**Kick-off: palletizer cell for customer sites**

Our palletizing service puts end-of-line equipment into customers' warehouses and keeps it running there. We need a cell of our own: a column palletizing robot behind guards, with one infeed and places for two floor pallets. We'll build 24 a year in our workshop, and our fitters will install and repair them.

**Goods.** Firm cartons, 400 x 260 x 114 mm and 10 kg, arrive lengthwise from the customer's line at a belt height of 1,260 mm. They go on 1,200 x 1,000 x 144 mm pallets, 13 to a layer in interlocked layers. An overhang of up to 60 mm a side is accepted. With lighter goods, loads reach 2.0 m including the pallet.

**Output.** At least 15 cartons a minute, with up to 50 kg of product at a pick. The welded structure should last 20,000 running hours.

**Site.** The cell must fit a floor of 10 x 5.5 m under a 4 m ceiling, and that includes fitting and service. Our site hoist lifts 500 kg. The supply is three-phase 380 V, 12.5 kW, and air at 0.6 MPa. Expect board dust.

**Safety.** Guard distances follow ISO 13857 and ISO 13855. The carton entry must stay guarded while cartons pass, without any protective device being muted. If current or air fails, neither the arm nor the goods may drop.

**Cost.** Aim for a build cost of 70,000 euros a cell, including bought parts and labour. Processes and suppliers are open.

## Design

**Three picks for thirteen cartons**

One carton at a time leaves 4 s a cycle, and the two swings between belt and pallet use nearly all of that. A whole layer weighs 130 kg, well over the 50 kg limit. So I grip rows: five, five and three cartons make a layer. Fifteen a minute then needs 15 x 3/13 = 3.5 cycles, or 17 s each.

The layer measures 1,300 x 1,090 mm with 15 mm between rows. It overhangs the pallet by 50 and 45 mm a side.

**Where the column turns**

A fixed mast with a shoulder on its carriage is the obvious layout. That shoulder's reducer would carry the whole tilting moment. At full stretch the head and row (130 kg at 2.3 m), the forearm and the link give about 4.5 kN m. I turn the mast on a 500 mm slewing ring at its foot instead. The order is slew, lift, elbow, wrist, and the elbow carries only about 2 kN m of tilt against the reducer's 3.3.

The link is 1,200 mm and the forearm 1,170. The near pallet's last row puts the wrist 2,293 mm from the mast's axis, of 2,370 available. The lips travel from 150 to 2,310 mm above the floor, so they pass over a 2.0 m load with 310 to spare. The forearm is cranked up by 162, which keeps the lips that much higher under the same mast top.

**Lifting 330 kg with 4 kW**

Arm, head and row weigh about 330 kg, or 3.2 kN. The lift motor gives 12.7 N m x 8 x 0.93 / 0.025 m = 3.8 kN, which leaves little for friction and starts. A 117 kg counterweight inside the mast, on two leaf chains, cuts the holding force to 2.1 kN. The lift runs at 980 mm/s.

Four size 35 roller blocks stand 272 mm apart in height. The arm's moment puts 4.5/0.272/2 = 8 kN on each, and the slew's peak torque 2.0/0.166/2 = 6 more, against a dynamic rating of 58. Their life has still to be worked out.

| Axis | Rated torque | Peak | Speed |
|---|---|---|---|
| Slew | 9.5 x 60 x 98/38 x 0.9 = 1,320 N m | 2,000 | 115 deg/s |
| Elbow | 6.4 x 125 x 0.8 = 640 N m | 1,700 | 144 deg/s |
| Wrist | 2.4 x 80 x 0.73 = 140 N m | 390 | 225 deg/s |

Stretched out, the arm has about 1,000 kg m² about the mast. The slew's peak gives 2 rad/s², so full speed takes about a second. Its ramps have to be limited by torque.

**Steel that is machined after welding**

At 24 cells a year, patterns and moulds would weigh on the cost aim. The structure is mostly laser-cut plate and sawn tube, welded to turned bosses, and its working faces are machined afterwards.

The mast is an S355 box with a 20 mm front plate. It is stress-relieved, and then the seats for both rails and the rack are milled 3 mm deep in one holding. Grinding the plate before welding would be cheaper, but the weld would pull the rails out of line.

The link is a 160 x 100 x 8 tube. Its weakest floor section has two 32 mm cable holes, and sees about 3.7 kN m, or roughly 45 MPa, and two to three times that at the holes' edges. That is low against the steel's 355, so weld fatigue governs. The root flange is therefore about 40 mm thick, the elbow boss is thick above its reducer seat, and the S235 forearm's skins are bent to a 60 mm inside radius.

The head's frame is 20 mm aluminium plate, because every kilogram there acts at full reach.

**Taking hold of a row and letting it go**

A comb of 22 steel fingers reaches 50 mm under the row. A flat plate with a rubber pad pushes the row onto these lips and squeezes it. Lips on both sides would need room between rows; plate and pad are only 11 mm thick and fit the 15 mm gap. The opening runs from 494 down to 244 mm, so cartons fit either way round.

The 50 mm clamp cylinder gives about 1.17 kN at 0.6 MPa. With half the row's weight on the pad, friction of 0.21 is enough at rest. At the comb's cylinder this force becomes 1.17 x 342/177 = 2.3 kN. An 80 mm bore holds 2.8 kN on its rod side. At full slew speed and stretch, with the comb outward, the row adds 50 x 2.0² x 2.6 = 0.52 kN and the cylinder would need 3.3, so the control must slow the slew there.

To release, the clamp is vented and stays in place, the comb swings out by 16 degrees, and the arm backs off and lifts. Check valves keep the jaws where they are when air or current fails, and all four axes have brakes that close without current.

**Lines through three turning joints**

The slew turns 350 degrees. The harness hangs on its axis for 2.0 m between two clamps, which makes 175 degrees a metre from stop to stop; the cable must be rated for 180.

The elbow has no such length. Its lines stand still in a central tube and run out as a flat coil in the forearm's hub. The coil has 2.4 turns with the elbow straight and changes by 0.4 either way. At the wrist, a bought rotary union with slip ring passes air and signals.

**Cartons in, hands out**

Cartons arrive lengthwise but lie crosswise in a row of five. An air-driven paddle catches one corner, the belt swings the carton round, and a plastic funnel and a 410 mm throat square it. The paddle works outside the fence, so its air is held to 0.15 MPa, or 74 N.

The fence is 2.0 m high. ISO 13857 then asks for 600 mm to moving parts, and safe position control keeps arm and load inside that line. At the pick there isn't room for this, so a clear screen raises the guard to 2.5 m.

Cartons enter through a hood 900 mm long with a 120 mm slot, where 850 is required. A light curtain closes the space under the conveyor. No beam is ever muted.

**Building it under the site's hoist**

The base is anchored first, then the ring and slew drive go on, then the mast. The mast weighs about 390 kg, so the counterweight is lowered in afterwards. That lift needs about 3.6 m plus tackle, and the front covers rise 500 mm to come off, to about 3.6 m. Both use the 4 m ceiling.

Carriage, arm and head follow, then conveyors, guards and cabinet. Motors, gearboxes, guides, rollers and valves are bought; the elbow's and wrist's motors come as frameless kits for housings of our own. Hatches reach the harness, and hand holes reach the joint motors' plugs. Brush strips keep board dust out of the mast.

**Check against the brief**

Three changes called for below, to the doors, under the fence and at the pallets, have still to be drawn into the model that follows. It can't be released without all three.

- Output of 15 a minute: to be tested. A cycle is estimated at 12 s; four a minute give 17 cartons.
- 50 kg a pick: met by the drives' ratings, at full stretch too, with slower slew ramps. The comb's hold is missed at full slew speed until that is limited; the grip under acceleration is then to be tested.
- Belt height and pallet size: met. Overhang is about 50 mm of the 60 accepted, but nothing in the model locates the pallets; floor stops must be added to hold them within 10 mm. Turning the cartons is to be tested.
- Load height of 2.0 m: met, with lips up to 2.31 m.
- 20,000 hours: to be tested. Link and forearm are estimated at about 24,000 h at four cycles a minute. The carriage cheeks' welds have the least to spare, and their hours must be worked out before release.
- Floor: met with the doors shut, at 8.98 x 4.83 m; missed with them open, as they swing outward and make the length about 10.45 m. Each door must have two leaves of 0.75 m instead of one of 1.5 m, which gives 10.45 - 0.75 = 9.70 m; its guard lock then has to hold both.
- Ceiling: met by the standing cell, at 3.10 m. Lowering the counterweight in leaves about 0.4 m for the tackle, which is to be tested.
- 500 kg hoist: met by estimate, to be confirmed by weighing the first mast.
- Supply: to be tested. The motors total 10.5 kW at their shafts, which leaves little for losses if all work at full power together. Their joint peak must be calculated, and capped by the drives if it is over 12.5 kW.
- Board dust: brush strips and seals to be tested on site.
- Guard distances: met for reach over and through the fence and through the hood. Missed for reach under the panels, which end 140 mm above the floor: even a 120 mm slot asks for 850 mm, and the arm may come within 600. Skirts under panels and doors must close the gap to 20 mm, which asks for 120; the floor has to be level where the doors swing. The curtain's top beam is 424 mm from the jaws, and 200 ms to standstill asks for 400; that stopping time is to be tested.
- Nothing drops: brakes and check valves provide for it; to be tested, with the time that trapped air holds a row. The lift's brake, specified without a torque, needs at least 2.1 x 25/8 = 6.6 N m.
- 70,000 euros: not costed; parts and labour are to be priced before release. Welded plate, the counterweight with its smaller lift motor, and air jaws serve it.

Some weak spots stay open. Opening a door to change a pallet stops the whole cell. At 17.3 a minute, a load of 169 cartons leaves 11.3 - 9.8 = 1.5 min for it; if a change takes longer, the pallet places need a guard between them. At the two lowest layers, the lift drive would meet the slew motor between 78 and 143 degrees of slew, so control bars that zone. The carton turner hasn't been tried with real cartons, and its funnel must be changed for another carton length.

design.py (build123d, millimetres) builds the pieces and their assembly, and ends with product, the parts list, where each made piece names the folder of its shop programs. Its other words: bodies: what moves as one, the first standing still; joins: how the copies of a body hold; joints: a tree, each at 0 in the pose drawn; stops: copies that meet at the end of a range; loops: pins that close a linkage; couples: gears, screws, belts and cables; cables: drawn only; order: each copy with the way it comes from, and how far; show: about six seconds of the product at work; stands: false if it is held, hung or bolted down; mounted: what a wall, door or bench holds; bends: pressed aside as the other moves; yearly: how many are made in a year; spec: the ratings, loads, sizes and flows of such a product; drives: what moves each axis; tools: tool points with their payload. Part 1 of 7:

FILE: design.py
"""Four-axis column palletizer (slew, lift, elbow, wrist) with a row gripper, in its fenced cell."""

import math
from functools import cache

from build123d import *


# ---- Axes and pose. Mast coordinates: x across, -y toward the arm, z from the floor.
SLEW_POSE, ELBOW_POSE, WRIST_POSE = 8, -90, 16
ARM_L, FOREARM_L = 1200, 1170
SLEW_SWING, ELBOW_SWING, WRIST_SWING, WRIST_MID = 175, 150, 180, -90
LIFT_DOWN, LIFT_UP, OVERRUN = 2180, 20, 20  # to the buffers; work ends so far short of each
BARRED_SLEW, BARRED_LIFT = (78, 143), -1960  # the lift drive would meet the slew motor there; the safety controller keeps it out

# ---- Fastenings
CLEAR = {3: 3.4, 4: 4.5, 5: 5.5, 6: 6.6, 8: 9, 10: 11, 12: 13.5, 20: 22}
PITCH = {3: 0.5, 4: 0.7, 5: 0.8, 6: 1, 8: 1.25, 10: 1.5, 12: 1.75, 20: 2.5}
CAP_HEAD = {3: (5.5, 2.5), 4: (7, 3), 5: (8.5, 4), 6: (10, 5), 8: (13, 6), 10: (16, 8), 12: (18, 10)}  # ISO 4762: head, key
BUTTON_HEAD = {4: (7.6, 2.2, 2.5), 5: (9.5, 2.75, 3), 6: (10.5, 3.3, 4)}  # ISO 7380: head, height, key
HEXAGON = {6: (10, 4), 8: (13, 5.3), 10: (16, 6.4), 12: (18, 7.5), 20: (30, 12.5)}  # ISO 4017: flats, height
WASHER_5 = (5.3, 10, 1)  # ISO 7089
PILOT_PLAY, LOOSE_PILOT_PLAY = 0.04, 0.1  # come off the spigots; the larger off those of the joint motors and the tool flange
GRIND = 0.5  # comes off a bolting face after welding
WELD_PLAY = 0.2  # on each side of a tube or shaft that is welded into a plate

# ---- Base
PLATE = 20  # every heavy plate
BASE_L, BASE_W = 740, 570
ANCHOR_X, ANCHOR_Y = (170, 335), 255  # for the site's M20 floor anchors
PEDESTAL, PEDESTAL_H, PEDESTAL_T = 420, 80, 12
PEDESTAL_IN = PEDESTAL - 2 * PEDESTAL_T
RIB_L, RIB_T = 60, 15
DECK_Z = PLATE + PEDESTAL_H
DECK_TOP = DECK_Z + PLATE
SEAT_SINK = 2.5  # two recesses, milled in one holding, seat and centre the ring and the gear case
RING_PLAY, CASE_PLAY = 0.2, 0.15  # in their recesses; half of each moves the gears' centres, which the backlash allows
RING_Z = DECK_TOP - SEAT_SINK
DRAIN_D, DRAIN_PCD = 8, 470  # let spent grease out beside the pedestal
COLLAR_D, COLLAR_T, COLLAR_H, COLLAR_GAP = 526, 4, 93, 19.5  # the gap: degrees left open on each side of the pinion
HARNESS_HOLE = 200
SOCKET_X, SOCKET_WINDOW, SOCKET_HOLES = 90, (108, 35), (130, 32)  # size 24B bulkhead housings
SLEW_LEAD_X = (155, 115)  # grommets of the slew motor's cables

# ---- Slew drive
SLEW_MODULE, RING_TEETH, SLEW_TEETH, SLEW_BOX_RATIO = 5, 98, 38, 60
SLEW_CENTRES = SLEW_MODULE * (RING_TEETH + SLEW_TEETH) / 2
SLEW_DRIVE_ANGLE = 19
RING_BORE, RING_RACE, RING_H, RING_STEP = 280, 380, 75, 10  # four-point ball slewing ring
RING_PILOT = RING_RACE - 0.1  # the inner ring's outside
RING_INNER_PCD, RING_OUTER_PCD, RING_BOLTS = 324, 440, 12
SLEW_PINION_Z, SLEW_PINION_W, SLEW_PINION_L, SLEW_HUB_D = RING_Z + 12, 56, 74, 75
SPLINES, SLEW_SHAFT_D, SPLINE_D, SPLINE_W = 8, 36, 42, 7  # ISO 14, 8 x 36 x 42
SLEW_BACKLASH = 0.12  # on the pinion, and again on the ring
CASE_D, CASE_BORE, CASE_H, CASE_CUT_R, CASE_PCD = 250, 208, 97, 259, 229
CASE_BOLT_ANGLES = (-110, -55, 0, 55, 110)
BOX_FLANGE, BOX_FLANGE_T, BOX_SPIGOT, BOX_HOLES, BOX_D = 160, 15, 130, 130, 140  # planetary gearboxes, 142 frame
SLEW_BOX_L, LIFT_BOX_L = 140, 120
SERVO, SERVO_SPIGOT, SERVO_PCD, SERVO_FLANGE_T, SERVO_SHAFT = 130, 110, 145, 12, 24  # 130 servo flange
SLEW_SERVO_L, LIFT_SERVO_L, SERVO_CAP_D, SERVO_CAP_L = 185, 245, 84, 28
SERVO_SEAMS = (40, 55)  # of its end shields, from the flange and from the back
PLUG_D, PLUG_X, PLUG_Y, PLUG_BACK = (23, 17), (-22, 22), SERVO / 2 + 24, 70  # angled M23 power and M17 encoder sockets
PLUG_L, RECEPTACLE_H, PLUG_THREAD = {23: 78, 17: 55, 12: 45}, 14, 10
DOG, DOG_R = (15, 50, 46), 255  # on the mast's foot; it meets the stop pin at both ends of the slew
SLEW_POST, SLEW_PIN_Z, SLEW_PIN_L, SLEW_SLEEVE = (50, 150, 20), 242, 45, (20, 27, 23)  # behind the collar
CASE_NIPPLE_ANGLE, RING_PORT = 27.5, (0, RING_OUTER_PCD / 2)  # grease for the teeth and for the race

# ---- The harness hangs free on the slew's axis, from a clip high in the mast to a clip on the base, and twists between them
HANG_Z, BUNDLE_D, BUNDLE_CLIP_W = (170, 2200), 32, 30
BASE_CLIP, MAST_CLIP, CLIP_COVER_T = (71, 58, 52), (106, 53, 56), 3  # DIN 3015 groups 5 and 5D: length, height, pitch of the screws or of the two seats
HARNESS_POST = (80, HANG_Z[0] + BUNDLE_CLIP_W / 2 - PLATE, 12)
DUCT, DUCT_Z, DUCT_GAP = (120, 60, 3), (320, 2170), 6  # keeps the harness off the counterweight

# ---- Mast
FOOT_D, FOOT_Z = 512, RING_Z + RING_H
MAST_Z, MAST_TOP = FOOT_Z + PLATE - GRIND, 3088
MAST_H = MAST_TOP - MAST_Z
MAST_W, MAST_HALF_DEPTH, MAST_T, FRONT_T, CAP_T = 260, 195, 10, 20, 12
MAST_IN = MAST_W - 2 * MAST_T
FRONT_Y, SKIRT_Y, CAP_Y = -55, -107, -130  # rail seats, front edge of the side plates, front edge of the cap
SEAT_DEPTH, SEAT_R, SEAT_RUN_OUT, SEAT_SPARE = 3, 10, 15, 4  # seats of rails and rack, milled in one holding after welding and stress relief
FRONT_IN_Y = FRONT_Y - SEAT_DEPTH + FRONT_T
HATCH, HATCH_Z, HATCH_COVER, HATCH_HOLES = (150, 180), (400, HANG_Z[1], 2940), (200, 230, 2), (176, 206)
HARNESS_WINDOW, HARNESS_Z = (110, 72), 268
COVER_W, COVER_D, COVER_T = 100, 60, 4
COVER_HOLE_X = (78, 112)
BRIDGE_Y, BRIDGE_NOTCH, CAP_HOLE_X, CAP_HOLE_Y = -75, (100, 64), 90, -116
LIP_W, LIP_T, SIDE_LIP_Y = 45, 1.5, -152  # brush strips
SWITCH_Y, END_ZONE = -85, 115  # a rail block covers a switch over so much of the travel before each buffer

# ---- Lift: size 35 roller guides, rack and pinion, counterweight
RAIL_X, RAIL_Z, RAIL_PITCH, RAIL_BOLTS, RAIL_END = 83, 330, 40, 66, 20
RAIL_35 = dict(w=34, h=30, hole=9, sink=(14, 12), height=55, block=(70, 124), holes=(50, 50), screw=8, depth=12, ports=(-47, 47))
RAIL_20 = dict(w=20, h=17.5, hole=6, sink=(9.5, 8.5), height=30, block=(44, 77), holes=(32, 36), screw=5, depth=6)
LIFT_MODULE, LIFT_TEETH, LIFT_BOX_RATIO = 2.5, 20, 8
LIFT_R = LIFT_MODULE * LIFT_TEETH / 2
PINION_Z, PINION_Y, PINION_W, PINION_SHAFT_L, PINION_SHAFT_D = 2640, -58, 26, 220, 32
RACK_W, RACK_TEETH, RACK_BELOW, RACK_PITCH, RACK_BOLTS = 24, 294, 285, 125, 19
RACK_STEP = math.pi * LIFT_MODULE
RACK_Z, RACK_HOLE_X = PINION_Z - RACK_BELOW * RACK_STEP, -37.5
STOP_BLOCK, STOP_HOLES, STOP_SINK, BUFFER = (50, 75, 78), 30, (15, 9), (50, 18, 40)  # each block bears on a cover bridge
SHEAVE_Y, SHEAVE_Z, SHEAVE_R, SHEAVE_W, CHAIN_X, CHAIN_D, AXLE_D = -12, 2995, 84, 76, 24, 12, 25
WEIGHT_PLATE, WEIGHT_PLATES, GUIDE_T, GUIDE_PLAY, WEIGHT_Z = (230, 215, 60), 6, 12, 3, 305
WEIGHT_H = WEIGHT_PLATES * WEIGHT_PLATE[2] + 2 * GUIDE_T
WEIGHT_Y = SHEAVE_Y + SHEAVE_R
WEIGHT_REST, WEIGHT_REST_X = (20, 40, 53), 90  # the weight lands on these if its chains are let off
ANCHOR_HEAD, ANCHOR_RISE, ANCHOR_L = 35, (30, 15), (WEIGHT_H + 61, 40)  # at the weight, where each chain is set 14 up or down; at the carriage
TRACK_X, TRACK_R, TRACK_Y, TRACK_W, TRACK_H = -105, 100, -136, 49, 34  # energy chain; its radius is over 8 diameters of the thickest cable
TRACK_END_X = TRACK_X + 2 * TRACK_R
TRACK_FIXED_Z, TRACK_LOOP_Z, TRACK_MOVING_Z, TRACK_SCREW_X = 1780, 2930, 2885, 38

# ---- Carriage and first link
CARRIAGE_Z, CARRIAGE_H, CARRIAGE_W, CARRIAGE_Y, CHEEK_T, CHEEK_Y = 2530, 350, 298, -198, 15, -100
CARRIAGE_TOP = CARRIAGE_Z + CARRIAGE_H
REBATE, REBATE_LEAD = 3, 1  # in each cheek, milled after welding; the saddle seats on its shoulder
SADDLE_Y, SADDLE_W = FRONT_Y - RAIL_35["height"], CARRIAGE_W - 2 * (CHEEK_T - REBATE) - LOOSE_PILOT_PLAY
SADDLE_H, SADDLE_TOP_W = 400, 244  # it rises behind the covers, to spread the blocks
BLOCK_Z = (CARRIAGE_Z + 64, CARRIAGE_Z + SADDLE_H - 64)
CHEEK_BOLT_Z, CHEEK_DOWEL_Z = (20, 145, 215, 336), (64, 255)  # above the carriage's lower edge
RACK_GREASE_Z, NIPPLE_HOLE, GREASE_WAY = 180, 18, (7, 58)  # nipples in the saddle's edges feed the blocks and the rack
LUG, LUG_Z, LUG_BOLT_Z = (88, 27, 56), 2740, (14, 42)
RETAINER, RETAINER_T, RETAINER_HOLES = 88, 5, 68
PINION_BEARING = (35, 72, 17)  # 6207
PLOUGH_W, PLOUGH_T, PLOUGH_Z, PLOUGH_TIP, PLOUGH_BOLT_Z = 54, 12, (2480, 2925), 50, (2552, 2740)
CABLE_WINDOW, CABLE_WINDOW_Z = (32, 80), 2822
LINK_W, LINK_H, LINK_T, LINK_R, LINK_Z = 160, 100, 8, 12, 2820
LINK_Y = CARRIAGE_Y - PLATE
ROOT, ROOT_BOLT_X, ROOT_BOLT_Z = (240, 120, 40), 102, (-44, 0, 44)  # the link's flange; so thick that the tube's corners don't take the load alone
ROOT_Y = LINK_Y - ROOT[2] + GRIND
LIFT_LEAD_Y, GROMMET_HOLE, GROMMET_BORE = -400, 32, 15  # split grommets, whose holes pass the plugs
HAND_HOLE, HAND_AT, HAND_COVER, HAND_SCREWS = (110, 50), 190, (140, 76, 2), (124, 60)  # to each joint motor's plug, from its axis
LINK_HAND_AT = 220  # the link is twisted both ways, so its hand hole has round ends and lies in the wide floor, clear of the boss's weld

# ---- Forearm
FOREARM_W, FOREARM_H, FOREARM_T, FOREARM_BEND_R = 160, 105, 6, 60  # the bends' radius spreads the skins' pull along the corner seams
FOREARM_Z, CRANK, CRANK_X = 2626, 162, (305, 525)
HUB_D, HUB_BORE, HUB_PAD, HUB_COVER_PCD, HUB_COVER_T = 200, 176, 4, 188, 3

# ---- Hollow-shaft joints
BOSS_TOP, SEAT_T, SEAT_BORE, SPIGOT_L, OUTPUT_PILOT = 2893, 20, 100, 9, 46
# Above its seat the elbow's boss is thick, so that it takes the pull of the link's top wall over its whole width
ELBOW = dict(boss=220, bottom=2738, seat=2805, below=202, above=168, rim_pcd=209, window=(134, 30, 2845),
             case=200, case_t=30, neck=166, output=146, height=70, case_bolts=(8, 183, 12, 15), output_bolts=(8, 120, 12, 15),
             ratio=125, stack=50, brake=28, cover=(145, 15, 142, 100, 38), tube=(2704, 2992))
WRIST = dict(boss=172, bottom=FOREARM_Z + CRANK, seat=2822, below=144, above=157, rim_pcd=164, window=(128, 32, 2863),
             case=142, case_t=20, neck=121, output=104, height=32, case_bolts=(5, 132, 8, 22.5), output_bolts=(8, 66, 8, 22.5),
             ratio=80, stack=25, brake=16, cover=(138, 20, 92, 115, 22), tube=(2772, 2968))
JOINT = {"elbow": ELBOW, "wrist": WRIST}
MOTOR_D, MOTOR_FLANGE_D, MOTOR_FLANGE_T, MOTOR_PCD, STATOR_D, STATOR_Z, END_TURNS = 126, 154, 8, 141, 110, 30, 10
ROTOR_D, ROTOR_BORE, SHAFT_BORE, SHAFT_END_D, SHAFT_FLATS, SHAFT_END_Z = 72, 56, 30, 38, 35, -34
MOTOR_BEARING, LOWER_BEARING_Z = (40, 52, 7), 2  # 6808
SHIELD_T, SHIELD_SPIGOT, SHIELD_PCD, BRAKE_D, BRAKE_PCD, ENCODER_D, ENCODER_H, ENCODER_PCD = 10, 3, 118, 100, 90, 80, 12, 72
MOTOR_SOCKET_Z, MOTOR_SOCKET_L, MOTOR_PLUG_END, TUBE_D, TUBE_T = 20, 13, 68, 28, 1.5
BRAKE_WAY_D, BRAKE_WAY_Z, BRAKE_WAY_ANGLE = 5, 16, 30  # the brake's lead passes the housing's wall here, to the socket's terminals
COVER_RIM_T, SHELL_T, CAP_WALL = 4, 2, 3  # motor covers
FLANGE_D, FLANGE_PCD, FLANGE_T, FLANGE_PILOT = 160, 125, 21, 100  # ISO 9409-1-125-6-M10, with an outside pilot

# ---- The elbow's tube stands still with the link; below it the lines form a flat coil in the hub, which winds up and unwinds
TUBE_POST, TUBE_POST_PCD, TUBE_POST_ANGLE = (45, 8, 10, 4), 116, -45  # standoffs on the end shield: length, stud, tapped depth, thread
HOLDER_D, HOLDER_W, HOLDER_T, HOLDER_PLAY, HOLDER_SCREW_ANGLES = 44, 14, 8, 0.3, (45, 135)
COIL_DRUM_D, COIL_DRUM_WALL, COIL_DRUM_Z, COIL_BUSH = 72, 6, (5, 83), (32, 36, 20)  # heights in the hub count from its underside
COIL_MOUTH, COIL_MOUTH_Z, COIL_MOUTH_ANGLE = 16, 50, -75  # a flat that opens the drum's wall: from the axis, its top, and from the inner clip
COIL_WRAP, COIL_PITCH, COIL_T = 855, 13, 8  # degrees from clip to clip with the elbow straight
COIL_CLIP, COIL_CLIP_Z = (10, 32, 2), 36  # width, reach below its screw, thickness

# ---- Air and signals pass the wrist by a rotary union with a slip ring, in the top of its tube
UNION_L, UNION_D, UNION_COLLAR, UNION_STEM_D = 70, 36, (-7, 3), 12  # heights count from the tube's end
UNION_HEAD, UNION_ARM, UNION_PORT = (3.5, 19.5), (12, 1.5), (8.5, 10)

# ---- Head. Its coordinates: x along the row, -y toward the comb, z from the floor.
FRAME_TOP = WRIST["seat"] - WRIST["height"] - FLANGE_T
FRAME_Z = FRAME_TOP - PLATE
FRAME_W, FRAME_Y, BEAM_X = 440, (-530, 465), 190
FRAME_WINDOWS = [(-160, 160, -480, -330), (-160, -30, -290, -100), (30, 160, -290, -100), (-160, 160, 100, 390)]
PILLOW_H, PILLOW_HOLES, PILLOW_FOOT, FORK_SHAFT_D = 36.5, 105, 15, 25  # UCP205
FORK_Y, FORK_Z = -452, FRAME_Z - PILLOW_H
HEAD_BOTTOM, COMB_TOP, COMB_T, COMB_R, COMB_LIP, COMB_CORNER = 2310, 2675, 5, 6, 50, 40
LIP_LAND, LIP_ANGLE = 0.5, 15  # the fingertips slide under the packs
FINGERS, FINGER_W, FINGER_GAP, FINGER_ROOT = 22, 48, 10, 2600
COMB_L = FINGERS * (FINGER_W + FINGER_GAP) - FINGER_GAP
BACKBONE, BACKBONE_T, BACKBONE_L = 40, 4, 1160
COMB_Y = FORK_Y - BACKBONE / 2
FORK_ARM_X, FORK_ARM_T, FORK_BOSS_R, LEVER_T, PIN_D = 150, 12, 25, 15, 16
LEVER_EYE, LEVER_BACK = 19, 50  # metal round the rod's pin, and behind the backbone
ROD_PIN_Y, REAR_PIN_Y, PIN_Z, FORK_STROKE = -440, -218, 2535, 50
FORK_BORE, FORK_W, FORK_BODY, FORK_REED_X = 80, 96, (36, 90 + FORK_STROKE), -36  # ISO 21287; 2830 N hold the comb against the clamp's 2290
HANGER_T, HANGER_BOLT_Y = 50, (REAR_PIN_Y - 60, REAR_PIN_Y)
CLAMP_Y, CLAMP_L, CLAMP_T, CLAMP_R, CLAMP_FLANGE = 110, 1320, 3, 4, (450, 160)
JAW_Y, JAW_Z, JAW_H, CLAMP_STROKE = 30, 3, 125, 250  # the plate is cranked over a row already laid; it grips packs 250 to 430 across
CLAMP_TOP, CLAMP_BLOCK_Y, CLAMP_RAIL_Y = FRAME_Z - RAIL_20["height"], (150, 240), -150
CLAMP_EAR, EAR_DROP, EAR_RELIEF = 2745, (140, 30), 8  # the top of the plate beside the frame; it curves down toward each end
CLAMP_WINDOWS = [(60, 2480, 40, 24), (260, 2537, 80, 120), (418, 2515, 76, 120), (568, 2470, 64, 30)]  # x, z, width, height; clear of the crank
CLAMP_EYE = (425, 2712, 36)
CLAMP_RIB, PUSH_BAR = (150, 265, 5), (50, 12)  # a rib under each pair of rail blocks, and the bar between them
CRANK_TOP = HEAD_BOTTOM + JAW_H + CLAMP_T
JAW_TUBE, JAW_TUBE_T, JAW_TUBE_L, JAW_TUBE_Y = 30, 2, 1000, 48  # lies on the crank, and brings the jaw's twist to the gussets
GUSSET_H, GUSSET_TIP, GUSSET_SNIPE = 225, 10, 8  # one in front of each rib
PAD = (1280, 100, 8)
PUSHER_Y, PUSHER_Z, PUSHER_L, PUSHER_HOLES = 436, 2640, 45 + CLAMP_STROKE, 46.5  # ISO 21287
CLEVIS_FOOT, CLEVIS_W, CLEVIS_GAP, CLEVIS_REACH, CLEVIS_R = (65, 9), 45, 21, 27, 16  # ISO 15552 AB6, size 50
PUSHER_PIN_Y = PUSHER_Y + CLEVIS_REACH  # the cylinder hangs on a pin, so that the frame's flexing doesn't bend its rod
BRACKET_Y, BRACKET_BOLT_Y = (390, FRAME_Y[1]), (404, 428, 452)
PUSHER_BORE, PUSHER_W, ROD_NUT_H, STROKE_SENSOR = 50, 66, 6, (14, 10)
VALVE_X, VALVE_Y, VALVE_T, VALVE_HOLES, VALVE_SOCKET = -100, -85, 24, 70, (20, 15)
VALVE_PITCH, VALVE_INLET = 28, (-10, 16)  # socket and inlet: across the island, and below the frame

# ---- Fence
POST, POST_T, POST_R, POST_H, DOOR_POST_H, PLUG_T = 60, 5, 7.5, 2015, 2155, 5
FOOT_PLATE, FOOT_EAR, FOOT_T, FOOT_HOLES = 150, 36, 8, 114
FENCE_X, FENCE_Y, WIDE, SHORT, NARROW = -2595, -2640, 1500, 1190, 500  # the front left post; the widths of the panels
FRAME, FRAME_T, PANEL_Z, PANEL_H, MID_RAIL_Z, PANEL_BOLT_Z = 30, 2, 140, 1860, 1115, (400, 1740)
KEY_HOLE = 11  # a panel screw passes the stile's inner wall and clamps the outer one
WIRE, MESH_PITCH, MESH_LAP = 3, (20, 100), 8  # slots of 17: ISO 13857 asks 120 to what moves
DOOR_Z, DOOR_H, DOOR_GAP, DOOR_SWING, HINGE_Z, HEADER = 100, 2020, 20, 90, (400, 1900), 20
LOCK_Z, LOCK_PLATE, LOCK_HOLES = 880, (90, 140, 10), 100
RIVET_NUT_D, RIVET_NUT_L, RIVET_NUT_HEAD = 7, 12, (10, 1)  # M5
DOOR_BUTTON_AT, ESCAPE_AT = (16, -28), (-78, 0)  # on each lock; the inside lever's shaft, through a gap of the mesh

# ---- The infeed's bay: a light curtain under the conveyor, a clear screen round and over it, and a clear hood on the belt
BAY_X, BAY_Y = FENCE_X + POST / 2, [FENCE_Y + k * (WIDE + POST) for k in (2, 1)]  # its posts' inner faces, and their places
CURTAIN, CURTAIN_Z, CURTAIN_BOLT_Z = 30, (160, 940), (PANEL_BOLT_Z[0], 800)
BAY_RAIL, BAY_RAIL_T, BAY_RAIL_Z, BAY_RAIL_SCREWS = 40, 4, (1620, 1980), 3
SCREEN_T, SCREEN_Z, SCREEN_LAP, SCREEN_BOLT_Z, SCREEN_GAP = 8, (945, 2000), 22, (1000, 1350, PANEL_BOLT_Z[1]), 12  # the gap passes bolt heads and cables
TOP_SCREEN_T, TOP_SCREEN_Z, TOP_SCREEN_WING, TOP_SCREEN_GAP = 12, 2500, 400, 6  # raises the bay, and the fence so far beyond each of its posts
HOOD_L, HOOD_H, HOOD_R, HOOD_Z, HOOD_BOLT_Z = 900, 120, 12, 1245, 1268  # a slot of 120 over the belt: ISO 13857 asks 850
HOOD_STANDOFF = (12, 8, 9)  # between the hood and the guides' stays: length, stud, tapped depth

# ---- The safe zone: two rectangles in plan, at every height, that no part of the robot or its load leaves
REACH_OVER, BEHIND_SCREEN = 600, 200  # ISO 13857 table 2 asks 600 behind a guard 2000 high, and 100 behind one of 2500
ZONE_INSET, FENCE_L, FENCE_W = REACH_OVER - FRAME / 2, 3 * WIDE + SHORT + 4 * POST, 3 * (WIDE + POST)
CELL_ZONE = dict(x=[FENCE_X + ZONE_INSET, FENCE_X + FENCE_L - ZONE_INSET], y=[FENCE_Y + ZONE_INSET, FENCE_Y + FENCE_W - ZONE_INSET])
PICK_ZONE = dict(x=[BAY_X + SCREEN_T + BEHIND_SCREEN, CELL_ZONE["x"][0]], y=[BAY_Y[1] - TOP_SCREEN_WING + REACH_OVER, BAY_Y[0] + TOP_SCREEN_WING - REACH_OVER])

# ---- Conveyors, pallets and cabinet
LINE_Y, BELT_Z, BELT_W, BELT_T, DRUM_D, SNUB_D, DRUM_SHAFT_D = -300, 1260, 600, 3, 100, 80, 25
V_GUIDE, V_GROOVE = (10, 6, 6), (14, 9, 8)  # K10 profile inside each belt, and its groove in the drums: wide side, narrow side, height
BED_SLOT = 12  # between the two halves of each bed; narrower than the grooves, so that it takes the belt's side load
BEARER, BEARERS = (40, 6), {"pick": 3, "infeed": 5}  # under the beds
DRUM_Z, DRUM_L, SIDE_GAP, SIDE_T, SIDE_Z, BED_T = BELT_Z - BELT_T - DRUM_D / 2, 610, 620, 10, (1100, 1257), 4
LEG_TOP, BRACE, BRACE_Z = 1135, 40, (320, 900)
DRIVE_HOLES, DRIVE_SKIRT = 70, (110, 70)  # UCF205; the infeed's sides reach so far beside and below its drum
TAKE_UP, SLACKEN = {"pick": 6, "infeed": 15}, 20  # how far a tail roller goes out, and in
JACK_LUG, JACK_X, JACK_L = (15, 12), 30, 50
GUARD_T, GUARD_X, GUARD_EAR, GUARD_HOLES = 2, (112, 150), (180, 650), 140  # tray under the infeed's drive, wider at its rim
TAIL_GUARD_X, TAIL_GUARD_EAR, TAIL_GUARD_HOLES, NIP_GAP = (-76, 300), (60, 638), 280, 5  # tray round the infeed's tail roller, from its axis; it slides in between the legs
TRANSFER_X, TRANSFER_W, TRANSFER_SCREW_X = (-2517, -2455), 650, -2503  # plate between the two belts
END_COVER_X, END_COVER_T, END_COVER_SCREW_X, COVER_SPACER = (-945, -680), 3, (-925, -790), (5.3, 10, 8)  # over the pick belt, behind the row stop
DRIVE_COVER, DRIVE_COVER_AT, DRIVE_COVER_CORNER, DRIVE_COVER_HOLES = (300, 255, 3), (-4480, 1140), (140, 65), (240, 20)  # its place: the middle of its upper edge
PICK = dict(tail=-2425, head=-715, ends=(45, 50), drive=(-715, DRUM_Z), legs=(-2415, -725))
INFEED = dict(tail=-5420, head=-2540, ends=(70, 45), drive=(-4215, 1040), legs=(-5335, -3965, FENCE_X))
CONVEYOR = {"pick": PICK, "infeed": INFEED}
PICK_STAY_X, ENTRY_STAY_X, HOOD_STAY_X = (-1790, -1030), (-5300, -4130), (-3400, -2840, -2640)
GUIDES = {"pick": ((-1900, -980), PICK_STAY_X), "infeed": ((-5460, -2600), ENTRY_STAY_X + HOOD_STAY_X), "entry": ((-5460, -4080), ENTRY_STAY_X)}  # ends, stays
GUIDE, GUIDE_Z, STAY, STAY_Z, EYE_Z, EYE_STAY_Z = (50, 12), 1305, (40, 6), 1180, 1365, 1220
STANDOFF_L, ROW_STOP_BAR, COUNT_EYE_X = 90, (40, 12), -2330  # the pick guide stands in from its stays
FUNNEL_X, FUNNEL_T, FUNNEL_SCREW_X = (-3580, -2700, -2600), 20, (-3300, -2720)  # a wedge that brings each pack to the comb's line
THROAT_X, THROAT_NOSE, THROAT_PLAY = (-3440, -2840, FUNNEL_X[2]), 18, 10  # across from it, a guide that squares the turned pack
TURNER_X, TURNER_Z, TURNER_BODY, TURNER_STROKE, TURNER_HOLES = -3880, GUIDE_Z, (96, 42, 210), 150, (70, 120)
TURNER_PLATE, TURNER_GAP, TURNER_VALVE, REGULATOR_L = 10, 25, (22, 28, 110), 34  # the gap: no finger is caught behind the plate (ISO 13854)
PADDLE_L, PADDLE_W, PADDLE_T, PADDLE_R, PADDLE_HOLES, PADDLE_SINK = 320, (20, 55), 30, 10, 32, 16  # its widths: at the nose, at the tail
PADDLE_BUSH_D, PADDLE_BUSH_HEAD = 12, (15, 3)  # DIN 172 headed bushes, which keep the screws' preload off the plastic
AIR_PLATE, AIR_AT, AIR_HOLES = (330, 245, 6), (-2815, 1048), (250, 45)  # the holes: their distance, and their height above the plate's middle
BUTTON_X, BUTTON_Z, BUTTON_BOX, BUTTON_HOLES = -5450, (1225, 1365), (68, 53), 54
PACK, PACK_GAP, ROW, ROW_END, ROW_Y, INFEED_PACKS = (260, 400, 114), 2, 5, -960, -220, (-5055, -4270)  # firm cartons; they arrive lengthwise
PALLET, PALLETS, LAYERS = (1200, 1000, 144), ((1790, -1360), (1760, 690)), 13
ROW_GAP, LET_GO = 15, 2  # between the rows of a layer lie the clamp plate and its pad; the arm backs them off by so much
CABINET, CABINET_AT, PLINTH_H, TOWER_AT = (500, 1200, 2200), (-2935, 1312), 200, (-187, -484)
GLAND_AT, GLAND_L = (190, 1988), 20
CABINET_WALL, STOP_BUTTON_AT, TERMINALS, TERMINAL_Z = 22, (-300, 1400), (45, 900, 50), 500


# ================================================================ Patterns and features

LOW = (Align.CENTER, Align.CENTER, Align.MIN)
UP, DOWN, FRONT, BACK, LEFT, RIGHT = (0, 0, 1), (0, 0, -1), (0, -1, 0), (0, 1, 0), (-1, 0, 0), (1, 0, 0)


def polar(r, angle):
    return r * math.cos(math.radians(angle)), r * math.sin(math.radians(angle))


def circle_of(pcd, count, start=0):
    return [polar(pcd / 2, start + 360 * k / count) for k in range(count)]


def corners(w, h, x=0, y=0):
    return [(x + i * w / 2, y + j * h / 2) for i in (-1, 1) for j in (-1, 1)]


def face_at(origin, normal, x_dir=None):
    """A work plane whose normal points out of the metal."""
    return Plane(origin, x_dir=x_dir or (BACK if normal[0] else RIGHT), z_dir=normal)


def drill(points, d, on, depth=None):
    """Holes from a plane: right through, or to a depth with the drill's point."""
    r = d / 2
    if depth is None:
        bit = Solid.make_cylinder(r, 400, Plane(origin=(0, 0, -400)))
    else:
        point = r / math.tan(math.radians(59))
        bit = Solid.revolve(Face(Wire.make_polygon([(0, 0, 0), (r, 0, 0), (r, 0, -depth), (0, 0, -depth - point)])), 360, Axis.Z)
    with Locations(*[on.location * Pos(*p) for p in points]):
        add(bit, mode=Mode.SUBTRACT)


def counterbore(points, d, on, depth):
    with Locations(*[on.location * Pos(*p, -depth) for p in points]):
        Cylinder(d / 2, depth, align=LOW, mode=Mode.SUBTRACT)


def tap(points, d, on, depth):
    """Blind tapped holes; the core hole runs three pitches deeper."""
    counterbore(points, d, on, depth)
    drill(points, round(d - PITCH[d], 1), on, depth + 3 * PITCH[d])


def rod(d, z0, z1, at=((0, 0),), mode=Mode.ADD):
    with Locations(*[(x, y, z0) for x, y in at]):
        Cylinder(d / 2, z1 - z0, align=LOW, mode=mode)


def block(x0, x1, y0, y1, z0, z1, mode=Mode.ADD):
    with Locations((x0, y0, z0)):
        Box(x1 - x0, y1 - y0, z1 - z0, align=Align.MIN, mode=mode)


def broken(profile):
    """The corners (radius, z) of a turned profile given as (diameter, z) or (diameter, z, chamfer)."""
    points, out = [Vector(p[0] / 2, p[1]) for p in profile], []
    for k, p in enumerate(points):
        if len(profile[k]) == 3:
            out += [p + (q - p).normalized() * profile[k][2] for q in (points[k - 1], points[(k + 1) % len(points)])]
        else:
            out.append(p)
    return [(round(p.X, 3), round(p.Y, 3)) for p in out]


def half_section(profile):
    with BuildSketch(Plane.XZ) as section:
        with BuildLine():
            Polyline(broken(profile), close=True)
        make_face()
    return section.sketch


def outline(points, radii=None):
    """A polygon; radii rounds the corners that it numbers."""
    with BuildSketch() as shape:
        with BuildLine():
            Polyline(points, close=True)
        make_face()
        for k, r in (radii or {}).items():
            fillet(shape.vertices().sort_by_distance((*points[k], 0))[0], r)
    return shape.sketch


def cut_square(size, corner):
    with BuildSketch() as shape:
        Rectangle(size, size)
        chamfer(shape.vertices(), corner)
    return shape.sketch


def offset_line(points, by):
    """The polyline that runs parallel to points, on its left."""
    ways = [(Vector(*b) - Vector(*a)).normalized() for a, b in zip(points, points[1:])]
    sides = [Vector(-w.Y, w.X) for w in ways]
    mitres = [(a + b) / (1 + a.dot(b)) for a, b in zip([sides[0], *sides], [*sides, sides[-1]])]
    return [(p[0] + by * m.X, p[1] + by * m.Y) for p, m in zip(points, mitres)]


def band(points, t, middle_r):
    """A strip of thickness t along a centre line whose corners are bent to middle_r."""
    left, right, radii = offset_line(points, t / 2), offset_line(points, -t / 2), {}
    for k in range(1, len(points) - 1):
        a, b, c = (Vector(*p) for p in points[k - 1:k + 2])
        turn = math.copysign(t / 2, (b - a).cross(c - b).Z)
        radii |= {k: middle_r - turn, 2 * len(points) - 1 - k: middle_r + turn}
    return outline(left + right[::-1], radii)


def involute_gear(module, teeth, backlash, phase=0):
    """20 degree involute teeth, 2.25 modules deep; the first tooth points along phase."""
    pitch_r = module * teeth / 2
    base_r, tip_r, root_r = pitch_r * math.cos(math.radians(20)), pitch_r + module, pitch_r - 1.25 * module
    inv = lambda r: math.tan(math.acos(base_r / r)) - math.acos(base_r / r)
    half = lambda r: math.degrees((math.pi * module / 2 - backlash) / (2 * pitch_r) + inv(pitch_r) - inv(max(r, base_r)))
    low = max(base_r, root_r)
    edges = []
    for k in range(teeth):
        at = lambda r, side, n=k: polar(r, phase + 360 * n / teeth + side * half(r))
        for side in (-1, 1):
            edges.append(Edge.make_three_point_arc(*[at(r, side) for r in (low, (2 * low + tip_r) / 3, tip_r)]))
            if low > root_r:
                edges.append(Edge.make_line(at(root_r, side), at(low, side)))
        edges.append(Edge.make_three_point_arc(*[at(tip_r, side) for side in (-1, 0, 1)]))
        edges.append(Edge.make_three_point_arc(at(root_r, 1), at(root_r, 0, k + 0.5), at(root_r, -1, k + 1)))
    return Face(Wire.combine(edges)[0])


def double_d(d, flats):
    with BuildSketch() as shape:
        Circle(d / 2)
        Rectangle(flats, d + 2, mode=Mode.INTERSECT)
    return shape.sketch


def rounded(w, h, r, at=((0, 0),)):
    with BuildSketch() as shape:
        with Locations(*at):
            RectangleRounded(w, h, r)
    return shape.sketch


def tube_section(w, h, wall, r):
    with BuildSketch() as shape:
        RectangleRounded(w, h, r)
        RectangleRounded(w - 2 * wall, h - 2 * wall, r - wall, mode=Mode.SUBTRACT)
    return shape.sketch


def top(z):
    return Plane.XY.offset(z)


def underside(z):
    """Looks down; x stays, y is mirrored."""
    return face_at((0, 0, z), DOWN)


# ================================================================ Standard parts


def hex_socket(key, z, depth):
    extrude(Face(Wire.make_polygon([(*polar(key / math.sqrt(3), 60 * k), z) for k in range(6)])), -depth, mode=Mode.SUBTRACT)


@cache
def make_cap_screw(d, length):
    head, key = CAP_HEAD[d]
    with BuildPart() as screw:
        revolve(half_section([(0, -length), (d, -length, min(0.6, 0.12 * d)), (d, 0), (head, 0), (head, d, 0.08 * d), (0, d)]), Axis.Z)
        hex_socket(key, d, 0.55 * d)
    return screw.part


@cache
def make_button_screw(d, length):
    head, height, key = BUTTON_HEAD[d]
    with BuildPart() as screw:
        revolve(half_section([(0, -length), (d, -length, 0.5), (d, 0), (head, 0), (head, 0.15 * height), (0.9 * head, 0.4 * height),
                              (0.47 * head, height), (0, height)]), Axis.Z)
        hex_socket(key, height, 0.6 * height)
    return screw.part


@cache
def make_hex_bolt(d, length):
    flats, height = HEXAGON[d]
    with BuildPart() as bolt:
        with BuildSketch():
            RegularPolygon(flats / 2, 6, major_radius=False)
        extrude(amount=height)
        revolve(half_section([(0, -length), (d, -length, 0.6), (d, 0), (0, 0)]), Axis.Z)
    return bolt.part


@cache
def make_nut(d, height):
    with BuildPart() as nut:
        with BuildSketch():
            RegularPolygon(HEXAGON[d][0] / 2, 6, major_radius=False)
            Circle(d / 2, mode=Mode.SUBTRACT)
        extrude(amount=height)
    return nut.part


@cache
def make_lock_nut(d, height):
    """With a nylon insert."""
    flats = HEXAGON[d][0]
    with BuildPart() as nut:
        add(make_nut(d, height))
        revolve(half_section([(d, height), (0.94 * flats, height), (0.8 * flats, height + 0.3 * d), (d, height + 0.3 * d)]), Axis.Z)
    return nut.part


@cache
def make_ring(bore, outside, width):
    """Washers, spacers and bearing rings."""
    with BuildPart() as ring:
        with BuildSketch():
            Circle(outside / 2)
            Circle(bore / 2, mode=Mode.SUBTRACT)
        extrude(amount=width)
    return ring.part


def raceway(bore, outside, width, play):
    land, crest = (bore + k * (outside - bore) + play for k in (0.32, 0.68))
    return [(land, 0), (land, 0.25 * width), (crest, 0.5 * width), (land, 0.75 * width), (land, width)]


@cache
def make_inner_ring(bore, outside, width):
    with BuildPart() as ring:
        revolve(half_section([(bore, 0), *raceway(bore, outside, width, 0), (bore, width)]), Axis.Z)
    return ring.part


@cache
def make_outer_ring(bore, outside, width):
    with BuildPart() as ring:
        revolve(half_section([(outside, 0), *raceway(bore, outside, width, 0.1), (outside, width)]), Axis.Z)
    return ring.part


@cache
def make_clip(groove, outside, t):
    with BuildPart() as clip:
        with BuildSketch():
            Circle(outside / 2)
            Circle(groove / 2, mode=Mode.SUBTRACT)
            Rectangle(groove * 0.3, outside, align=(Align.CENTER, Align.MIN), mode=Mode.SUBTRACT)
        extrude(amount=t)
    return clip.part


@cache
def make_dowel(d, length):
    with BuildPart() as dowel:
        revolve(half_section([(0, 0), (d, 0, 1), (d, length, 1), (0, length)]), Axis.Z)
    return dowel.part


@cache
def make_pull_dowel(d, length):
    """ISO 8735; z = 0 is the end with the puller's thread."""
    over = d + 0.015  # m6, pressed into reamed holes
    with BuildPart() as dowel:
        revolve(half_section([(0, -length), (over, -length, 1), (over, 0, 0.5), (6, 0), (6, -10), (0, -10)]), Axis.Z)
    return dowel.part


@cache
def make_set_screw(d, length):
    with BuildPart() as screw:
        revolve(half_section([(0, -length), (d, -length, 0.6), (d, 0), (0, 0)]), Axis.Z)
        hex_socket(d / 2, 0, d / 2)
    return screw.part


@cache
def make_key(w, h, length):
    """DIN 6885 A."""
    with BuildPart() as key:
        with BuildSketch():
            SlotOverall(length, w)
        extrude(amount=h)
        chamfer(key.edges().group_by(Axis.Z)[-1], 0.5)
    return key.part


@cache
def make_o_ring(bore, cord):
    with BuildPart() as ring:
        Torus((bore + cord) / 2, cord / 2)
    return ring.part


@cache
def make_grommet(wall):
    with BuildPart() as grommet:
        lip = GROMMET_HOLE + 3
        revolve(half_section([(GROMMET_BORE, -2), (lip, -2), (lip, 0), (GROMMET_HOLE, 0), (GROMMET_HOLE, wall), (lip, wall),
                              (lip, wall + 2), (GROMMET_BORE, wall + 2)]), Axis.Z)
    return grommet.part


@cache
def make_grease_nipple():
    """DIN 71412 A, M8 x 1."""
    with BuildPart() as nipple:
        revolve(half_section([(2, -5.5), (8, -5.5, 0.5), (8, 0), (5, 3), (4.5, 5.5), (6.5, 7), (6.5, 8.5), (4, 10), (2, 10)]), Axis.Z)
        with BuildSketch():
            RegularPolygon(4.5, 6, major_radius=False)
            Circle(1, mode=Mode.SUBTRACT)
        extrude(amount=3)
    return nipple.part


def rail_holes(pitch, count):
    return [(0, RAIL_END + k * pitch) for k in range(count)]


@cache
def make_rail(size, pitch, count):
    """Profile rail along y, standing on z = 0, with a raceway groove in each flank."""
    s, length = {35: RAIL_35, 20: RAIL_20}[size], 2 * RAIL_END + (count - 1) * pitch
    with BuildPart() as rail:
        block(-s["w"] / 2, s["w"] / 2, 0, length, 0, s["h"])
        for side in (-1, 1):
            x = side * s["w"] / 2
            block(x - 0.12 * s["w"], x + 0.12 * s["w"], 0, length, 0.35 * s["h"], 0.7 * s["h"], Mode.SUBTRACT)
        drill(rail_holes(pitch, count), s["hole"], top(s["h"]))
        counterbore(rail_holes(pitch, count), s["sink"][0], top(s["h"]), s["sink"][1])
    return rail.part

@cache
def make_rail_block(size):
    s = {35: RAIL_35, 20: RAIL_20}[size]
    (w, length), half, play = s["block"], s["w"] / 2, 0.04
    with BuildPart() as slider:
        block(-w / 2, w / 2, -length / 2, length / 2, 0.26 * s["h"], s["height"])
        block(-half - play, half + play, -length, length, 0, s["h"] + play, Mode.SUBTRACT)
        for side in (-1, 1):
            x, reach = side * half, 0.12 * s["w"] - play
            block(x - reach, x + reach, -length / 2, length / 2, 0.35 * s["h"] + play, 0.7 * s["h"] - play)
        counterbore(corners(*s["holes"]), s["screw"], top(s["height"]), s["depth"])
        for y in s.get("ports", ()):
            counterbore([(0, y)], 4, top(s["height"]), 12)
    return slider.part


def receptacle(length, k):
    """The mouth of a servo's power (0) or encoder (1) socket; it looks toward the flange."""
    return face_at((PLUG_X[k], PLUG_Y, length - PLUG_BACK), DOWN)


def add_receptacle(d, mouth):
    with Locations(mouth.location * Pos(0, 0, -RECEPTACLE_H)):
        Cylinder(d / 2, RECEPTACLE_H, align=LOW)
    counterbore([(0, 0)], d - 5, mouth, 8)


@cache
def make_plug(d):
    """Keyed round plug with its coupling nut; z = 0 lies on the socket's mouth."""
    nut, insert, end = d + 5, d - 5.1, PLUG_L[d] - PLUG_THREAD
    with BuildPart() as plug:
        revolve(half_section([(0, -8), (insert, -8, 0.5), (insert, 0), (d, 0), (d, -PLUG_THREAD), (nut, -PLUG_THREAD, 0.5), (nut, 6, 1), (d, 6),
                              (d, 8), (nut - 2, 8, 0.5), (nut - 2, end - 12, 1), (d - 2, end - 12), (d - 2, end, 1), (0, end)]), Axis.Z)
    return plug.part


@cache
def make_servo_case(length):
    """130 frame servo with brake and absolute encoder; z = 0 is its flange, the sockets stand toward +y."""
    with BuildPart() as case:
        extrude(cut_square(SERVO, 12), length)
        extrude(top(SERVO_FLANGE_T) * rounded(40, 40, 8, corners(SERVO - 6, SERVO - 6)), length, mode=Mode.SUBTRACT)
        for z in (SERVO_SEAMS[0], length - SERVO_SEAMS[1]):
            extrude(top(z) * (cut_square(SERVO + 2, 12) - cut_square(SERVO - 3, 12)), 2, mode=Mode.SUBTRACT)
        rod(SERVO_SPIGOT - PILOT_PLAY, -5, 0)
        revolve(half_section([(0, length), (SERVO_CAP_D, length), (SERVO_CAP_D, length + SERVO_CAP_L, 4), (0, length + SERVO_CAP_L)]), Axis.Z)
        for k, (d, x) in enumerate(zip(PLUG_D, PLUG_X)):
            half, z = d / 2 + 2, length - PLUG_BACK + RECEPTACLE_H
            block(x - half, x + half, SERVO / 2 - 2, PLUG_Y + half, z, z + 2 * half)
            add_receptacle(d, receptacle(length, k))
        drill(circle_of(SERVO_PCD, 4, 45), CLEAR[8], top(SERVO_FLANGE_T))
        rod(30.1, -5, length, mode=Mode.SUBTRACT)
        rod(72, 25, length - 65, mode=Mode.SUBTRACT)
    return case.part


@cache
def make_servo_rotor(length):
    with BuildPart() as rotor:
        revolve(half_section([(0, -52), (SERVO_SHAFT, -52, 1), (SERVO_SHAFT, -5), (30, -5), (30, 25.1), (70, 25.1), (70, length - 65.1),
                              (30, length - 65.1), (30, length - 1), (0, length - 1)]), Axis.Z)
        block(0, SERVO_SHAFT / 2 + 3, -4, 4, -48, -12)  # key 8 x 7
    return rotor.part


@cache
def make_gearbox_case(length):
    """Planetary gearbox; z = 0 is its output flange, the motor sits on top."""
    with BuildPart() as case:
        extrude(cut_square(BOX_FLANGE, 6), BOX_FLANGE_T)
        rod(BOX_SPIGOT - PILOT_PLAY, -10, 0)
        rod(BOX_D - 12, BOX_FLANGE_T, length - 30)
        extrude(top(length - 30) * cut_square(SERVO, 12), 30)
        drill(corners(BOX_HOLES, BOX_HOLES), CLEAR[10], top(BOX_FLANGE_T))
        counterbore([(0, 0)], SERVO_SPIGOT, top(length), 6)
        counterbore(circle_of(SERVO_PCD, 4, 45), 8, top(length), 18)
        rod(44.1, -10, length, mode=Mode.SUBTRACT)
        rod(60.1, -10, 20, mode=Mode.SUBTRACT)
        rod(100.2, 20, length - 55, mode=Mode.SUBTRACT)
        rod(56.1, length - 40.1, length - 27.9, mode=Mode.SUBTRACT)
    return case.part


@cache
def make_gearbox_input():
    """Sun shaft with the keyed hub for the motor; z = 0 is the motor's flange."""
    with BuildPart() as hub:
        revolve(half_section([(0, -55), (44, -55), (44, -40), (56, -40), (56, -28), (44, -28), (44, -8), (SERVO_SHAFT, -8, 0.5), (SERVO_SHAFT, -53), (0, -53)]), Axis.Z)
        block(0, SERVO_SHAFT / 2 + 3.3, -4, 4, -53, -8, Mode.SUBTRACT)
    return hub.part


# ================================================================ Base and slew drive

ANCHORS = [p for x in ANCHOR_X for p in corners(2 * x, 2 * ANCHOR_Y)]
RING_INNER_HOLES, RING_OUTER_HOLES = circle_of(RING_INNER_PCD, RING_BOLTS, 15), circle_of(RING_OUTER_PCD, RING_BOLTS, 15)
CASE_HOLES = [polar(CASE_PCD / 2, a) for a in CASE_BOLT_ANGLES]
PINION_XY = polar(SLEW_CENTRES, SLEW_DRIVE_ANGLE)
RIB_START = PEDESTAL_IN / math.sqrt(2) + RIB_T / 2
SOCKET_SCREW_HOLES = [p for side in (-1, 1) for p in corners(*SOCKET_HOLES, side * SOCKET_X, PEDESTAL_H / 2)]
EARTH_HOLE = (0, PEDESTAL_H / 2)  # for the site's earth lead


def make_base_plate():
    with BuildPart() as plate:
        extrude(rounded(BASE_L, BASE_W, 10), PLATE)
        drill(ANCHORS, CLEAR[20], top(PLATE))
    return plate.part


@cache
def make_pedestal_wall(kind="plain"):
    with BuildPart() as wall:
        block(-PEDESTAL_IN / 2, PEDESTAL_IN / 2, 0, PEDESTAL_H, 0, PEDESTAL_T)
        if kind == "sockets":
            extrude(rounded(*SOCKET_WINDOW, 6, [(side * SOCKET_X, PEDESTAL_H / 2) for side in (-1, 1)]), PEDESTAL_T, mode=Mode.SUBTRACT)
            drill(SOCKET_SCREW_HOLES, 4, top(PEDESTAL_T))
            drill([EARTH_HOLE], 6, top(PEDESTAL_T))
        if kind == "grommets":
            drill([(x, PEDESTAL_H / 2) for x in SLEW_LEAD_X], GROMMET_HOLE, top(PEDESTAL_T))
    return wall.part


def make_pedestal_rib():
    with BuildPart() as rib:
        extrude(outline([(0, 0), (RIB_L, 0), (RIB_L, 12), (12, PEDESTAL_H), (0, PEDESTAL_H)]), RIB_T)
    return rib.part


DRAINS = circle_of(DRAIN_PCD, 4)
DECK_SEATS = [((0, 0), HARNESS_HOLE, RING_PILOT + RING_PLAY), (PINION_XY, 70, CASE_D)]  # centre, hole, recess


def deck_outline():
    with BuildSketch() as shape:
        add(cut_square(PEDESTAL, 6))
        Circle(COLLAR_D / 2 + 4)
        add(rounded(SLEW_POST[0] + 20, COLLAR_D / 2 + SLEW_POST[2] + 10, 8, [(0, (COLLAR_D / 2 + SLEW_POST[2] + 10) / 2)]))
        with Locations(PINION_XY):
            Circle(CASE_D / 2 + 8)
        for centre, hole, _ in DECK_SEATS:
            with Locations(centre):
                Circle(hole / 2, mode=Mode.SUBTRACT)
    return shape.sketch


def make_deck():
    with BuildPart() as deck:
        extrude(deck_outline(), PLATE)
        for centre, _, d in DECK_SEATS:
            counterbore([centre], d, top(PLATE), SEAT_SINK)
        drill(DRAINS, DRAIN_D, top(PLATE))
        drill(RING_INNER_HOLES, 12, top(PLATE))
        drill(CASE_HOLES, 10, Plane((*PINION_XY, PLATE), x_dir=polar(1, SLEW_DRIVE_ANGLE), z_dir=UP))
    return deck.part


def make_slew_post():
    """Carries the stop pin, which is a bolt with a sleeve, and is renewed after a crash."""
    w, h, t = SLEW_POST
    with BuildPart() as post:
        block(-w / 2, w / 2, 0, h, 0, t)
        drill([(0, SLEW_PIN_Z - DECK_TOP)], SLEW_SLEEVE[0], top(t))
    return post.part


BASE_CLIP_HOLES = [(side * BASE_CLIP[2] / 2, 0) for side in (-1, 1)]
HARNESS_POST_HOLES = [(x, HANG_Z[0] - PLATE) for x, _ in BASE_CLIP_HOLES]


def make_harness_post():
    w, h, t = HARNESS_POST
    with BuildPart() as post:
        block(-w / 2, w / 2, 0, h, 0, t)
        drill(HARNESS_POST_HOLES, 6, top(t))
    return post.part


def make_bundle_clip(size, seats, screws, d):
    """z = 0 is its foot; the harness runs along y, wrapped in rubber tape to fill its seat."""
    length, h, _ = size
    with BuildPart() as clip:
        block(-length / 2, length / 2, -BUNDLE_CLIP_W / 2, BUNDLE_CLIP_W / 2, 0, h + CLIP_COVER_T)
        drill(seats, BUNDLE_D, face_at((0, -BUNDLE_CLIP_W / 2, h / 2), FRONT))
        drill(screws, CLEAR[d], top(h + CLIP_COVER_T))
    return clip.part


@cache
def make_bar(w, t, length):
    with BuildPart() as bar:
        Box(w, t, length, align=LOW)
    return bar.part


def make_collar():
    """Rolled guard round the ring's teeth, open toward +x."""
    with BuildPart() as collar:
        with BuildSketch():
            Circle(COLLAR_D / 2)
            Circle(COLLAR_D / 2 - COLLAR_T, mode=Mode.SUBTRACT)
            Polygon((0, 0), polar(COLLAR_D, -COLLAR_GAP), polar(COLLAR_D, COLLAR_GAP), align=None, mode=Mode.SUBTRACT)
        extrude(amount=COLLAR_H)
    return collar.part


def make_base_socket():
    with BuildPart() as socket:
        extrude(rounded(140, 43, 4), 5)
        extrude(top(5) * rounded(118, 43, 6), 24)
        extrude(top(15) * rounded(106, 35, 3), 14, mode=Mode.SUBTRACT)
        extrude(rounded(SOCKET_WINDOW[0] - 2, SOCKET_WINDOW[1] - 2, 6), -PEDESTAL_T - 4)
        rod(6, 15, 27, [(-45, 10)])  # coding pin
        drill(corners(*SOCKET_HOLES), CLEAR[4], top(5))
    return socket.part


def make_slewing_ring_inner():
    with BuildPart() as ring:
        high, race = RING_H - RING_STEP, RING_PILOT
        revolve(half_section([(RING_BORE, 0), (race, 0, 0.5), (race, 28), (race + 20, 38), (race, 48), (race, high), (RING_BORE, high)]), Axis.Z)
        drill(RING_INNER_HOLES, CLEAR[12], top(high))
        counterbore(RING_INNER_HOLES, 20, top(high), 13)
    return ring.part


def make_slewing_ring_outer():
    with BuildPart() as ring:
        phase = SLEW_DRIVE_ANGLE - SLEW_POSE + 180 / RING_TEETH
        extrude(top(15) * involute_gear(SLEW_MODULE, RING_TEETH, SLEW_BACKLASH, phase), 50, dir=UP)
        rod(RING_OUTER_PCD + 32, RING_STEP, RING_H)
        revolve(half_section([(0, 0), (RING_RACE, 0), (RING_RACE, 28), (RING_RACE + 20, 38), (RING_RACE, 48), (RING_RACE, RING_H), (0, RING_H)]),
                Axis.Z, mode=Mode.SUBTRACT)
        counterbore(RING_OUTER_HOLES, 12, top(RING_H), 30)
        counterbore([RING_PORT], 4, top(RING_H), 40)
        counterbore([(0, 0)], 3, face_at((0, RING_RACE / 2, 38), FRONT), RING_PORT[1] - RING_RACE / 2)
    return ring.part


GEAR_CASE = [(CASE_BORE, 0, 1), (CASE_D - CASE_PLAY, 0, 0.5), (CASE_D - CASE_PLAY, CASE_H, 2), (BOX_SPIGOT, CASE_H, 1), (BOX_SPIGOT, CASE_H - PLATE),
             (CASE_BORE, CASE_H - PLATE)]
CASE_NIPPLE_SEAT = Plane((*polar(CASE_D / 2, CASE_NIPPLE_ANGLE), 40), x_dir=UP, z_dir=polar(1, CASE_NIPPLE_ANGLE))


def make_gear_case():
    with BuildPart() as case:
        revolve(half_section(GEAR_CASE), Axis.Z)
        rod(2 * CASE_CUT_R, 0, CASE_H, [(-SLEW_CENTRES, 0)], Mode.SUBTRACT)
        drill(CASE_HOLES, CLEAR[10], top(CASE_H))
        drill(corners(BOX_HOLES, BOX_HOLES), 10, top(CASE_H))
        counterbore([(0, 0)], 8, CASE_NIPPLE_SEAT, (CASE_D - CASE_BORE) / 2 + 1)
    return case.part


SLEW_TIP_D, SPLINE_ROOT = SLEW_MODULE * (SLEW_TEETH + 2), SPLINE_D / 2 + 0.2
SLEW_PINION = [(SLEW_SHAFT_D, 0, 1), (SLEW_TIP_D, 0, 1), (SLEW_TIP_D, SLEW_PINION_W, 1), (SLEW_HUB_D, SLEW_PINION_W, 2),
               (SLEW_HUB_D, SLEW_PINION_L, 1), (SLEW_SHAFT_D, SLEW_PINION_L, 1)]
SLEW_SHAFT_END = SLEW_PINION_Z + 2 - RING_Z - CASE_H


def make_slew_pinion():
    with BuildPart() as pinion:
        revolve(half_section(SLEW_PINION), Axis.Z)
        extrude(involute_gear(SLEW_MODULE, SLEW_TEETH, SLEW_BACKLASH), SLEW_PINION_L, dir=UP, mode=Mode.INTERSECT)
        with PolarLocations(SPLINE_ROOT / 2, SPLINES):
            Box(SPLINE_ROOT, SPLINE_W, SLEW_PINION_L, align=LOW, mode=Mode.SUBTRACT)
    return pinion.part


def make_slew_output():
    """Planet carrier with its splined shaft."""
    shoulder, shaft = SLEW_SHAFT_END + SLEW_PINION_L - 2, SLEW_SHAFT_D - 0.02
    with BuildPart() as output:
        revolve(half_section([(0, SLEW_SHAFT_END), (shaft, SLEW_SHAFT_END, 1), (shaft, shoulder), (60, shoulder), (60, 20.1), (100, 20.1),
                              (100, SLEW_BOX_L - 55.1), (0, SLEW_BOX_L - 55.1)]), Axis.Z)
        with BuildSketch(top(SLEW_SHAFT_END + 1)):
            with PolarLocations(SPLINE_D / 4, SPLINES):
                Rectangle(SPLINE_D / 2, SPLINE_W - 0.02)
            Circle(SPLINE_D / 2 - 0.15, mode=Mode.INTERSECT)
        extrude(amount=shoulder - SLEW_SHAFT_END - 1)
        counterbore([(0, 0)], 12, underside(SLEW_SHAFT_END), 28)
    return output.part


END_WASHER = [(CLEAR[12], 0), (56, 0, 1), (56, 6, 0.5), (CLEAR[12], 6)]


def make_end_washer():
    with BuildPart() as washer:
        revolve(half_section(END_WASHER), Axis.Z)
    return washer.part


# ================================================================ Mast. Its plates have y along the mast, from the foot.

RAIL_HOLES = [(side * RAIL_X, RAIL_Z + y) for side in (-1, 1) for _, y in rail_holes(RAIL_PITCH, RAIL_BOLTS)]
RACK_HOLES = [(RACK_HOLE_X, round(RACK_Z + 30) + k * RACK_PITCH) for k in range(RACK_BOLTS)]
STOP_Z = (CARRIAGE_Z - LIFT_DOWN - BUFFER[2] - STOP_BLOCK[2] / 2, CARRIAGE_Z + SADDLE_H + LIFT_UP + BUFFER[2] + STOP_BLOCK[2] / 2)
SWITCH_Z = (BLOCK_Z[0] - RAIL_35["block"][1] / 2 - LIFT_DOWN + END_ZONE, BLOCK_Z[1] + RAIL_35["block"][1] / 2 + LIFT_UP - END_ZONE)
STOP_SCREW_HOLES = [(side * RAIL_X + i * STOP_HOLES / 2, z) for side in (-1, 1) for z in STOP_Z for i in (-1, 1)]
HATCH_SCREW_HOLES = [p for z in HATCH_Z for p in corners(*HATCH_HOLES, 0, z)]
BACK_Y, COVER_IN_Y = MAST_HALF_DEPTH - MAST_T, COVER_T - MAST_HALF_DEPTH
CAP_HOLES = [(side * CAP_HOLE_X, y) for side in (-1, 1) for y in (CAP_HOLE_Y, BACK_Y + MAST_T / 2)]
COVER_HOLES = [(side * x, z) for side in (-1, 1) for x in COVER_HOLE_X for z in (MAST_Z + PLATE / 2, MAST_TOP - PLATE / 2)]
TRACK_FIXED_HOLES = [(TRACK_Y - TRACK_W / 2, TRACK_FIXED_Z + z) for z in (12, 36)]
TRACK_MOVING_HOLES = [(TRACK_SCREW_X, TRACK_MOVING_Z + z) for z in (12, 33)]
SWITCH_LEAD = (20, 245)  # below the counterweight on its rests
MAST_CLIP_HOLE, MAST_CLIP_SEATS = (0, HANG_Z[1]), [(side * MAST_CLIP[2] / 2, 0) for side in (-1, 1)]
# Across and along the mast. Each rail lies against its seat's inner edge, and the rack against the outer edge of the seat in which the pinion runs.
RAIL_SEAT_X, RAIL_TOP = (RAIL_X - RAIL_35["w"] / 2, RAIL_X + RAIL_35["w"] / 2 + SEAT_SPARE), RAIL_HOLES[-1][1] + RAIL_END
GUIDE_SEATS = [*[(sorted(side * x for x in RAIL_SEAT_X), (RAIL_Z, RAIL_TOP)) for side in (-1, 1)],
               ((LIFT_MODULE - LIFT_R - RACK_W, LIFT_R + LIFT_MODULE + SEAT_SPARE), (round(RACK_Z), round(RACK_Z + RACK_TEETH * RACK_STEP)))]


def above(z, points):
    return [(x, y - z) for x, y in points]
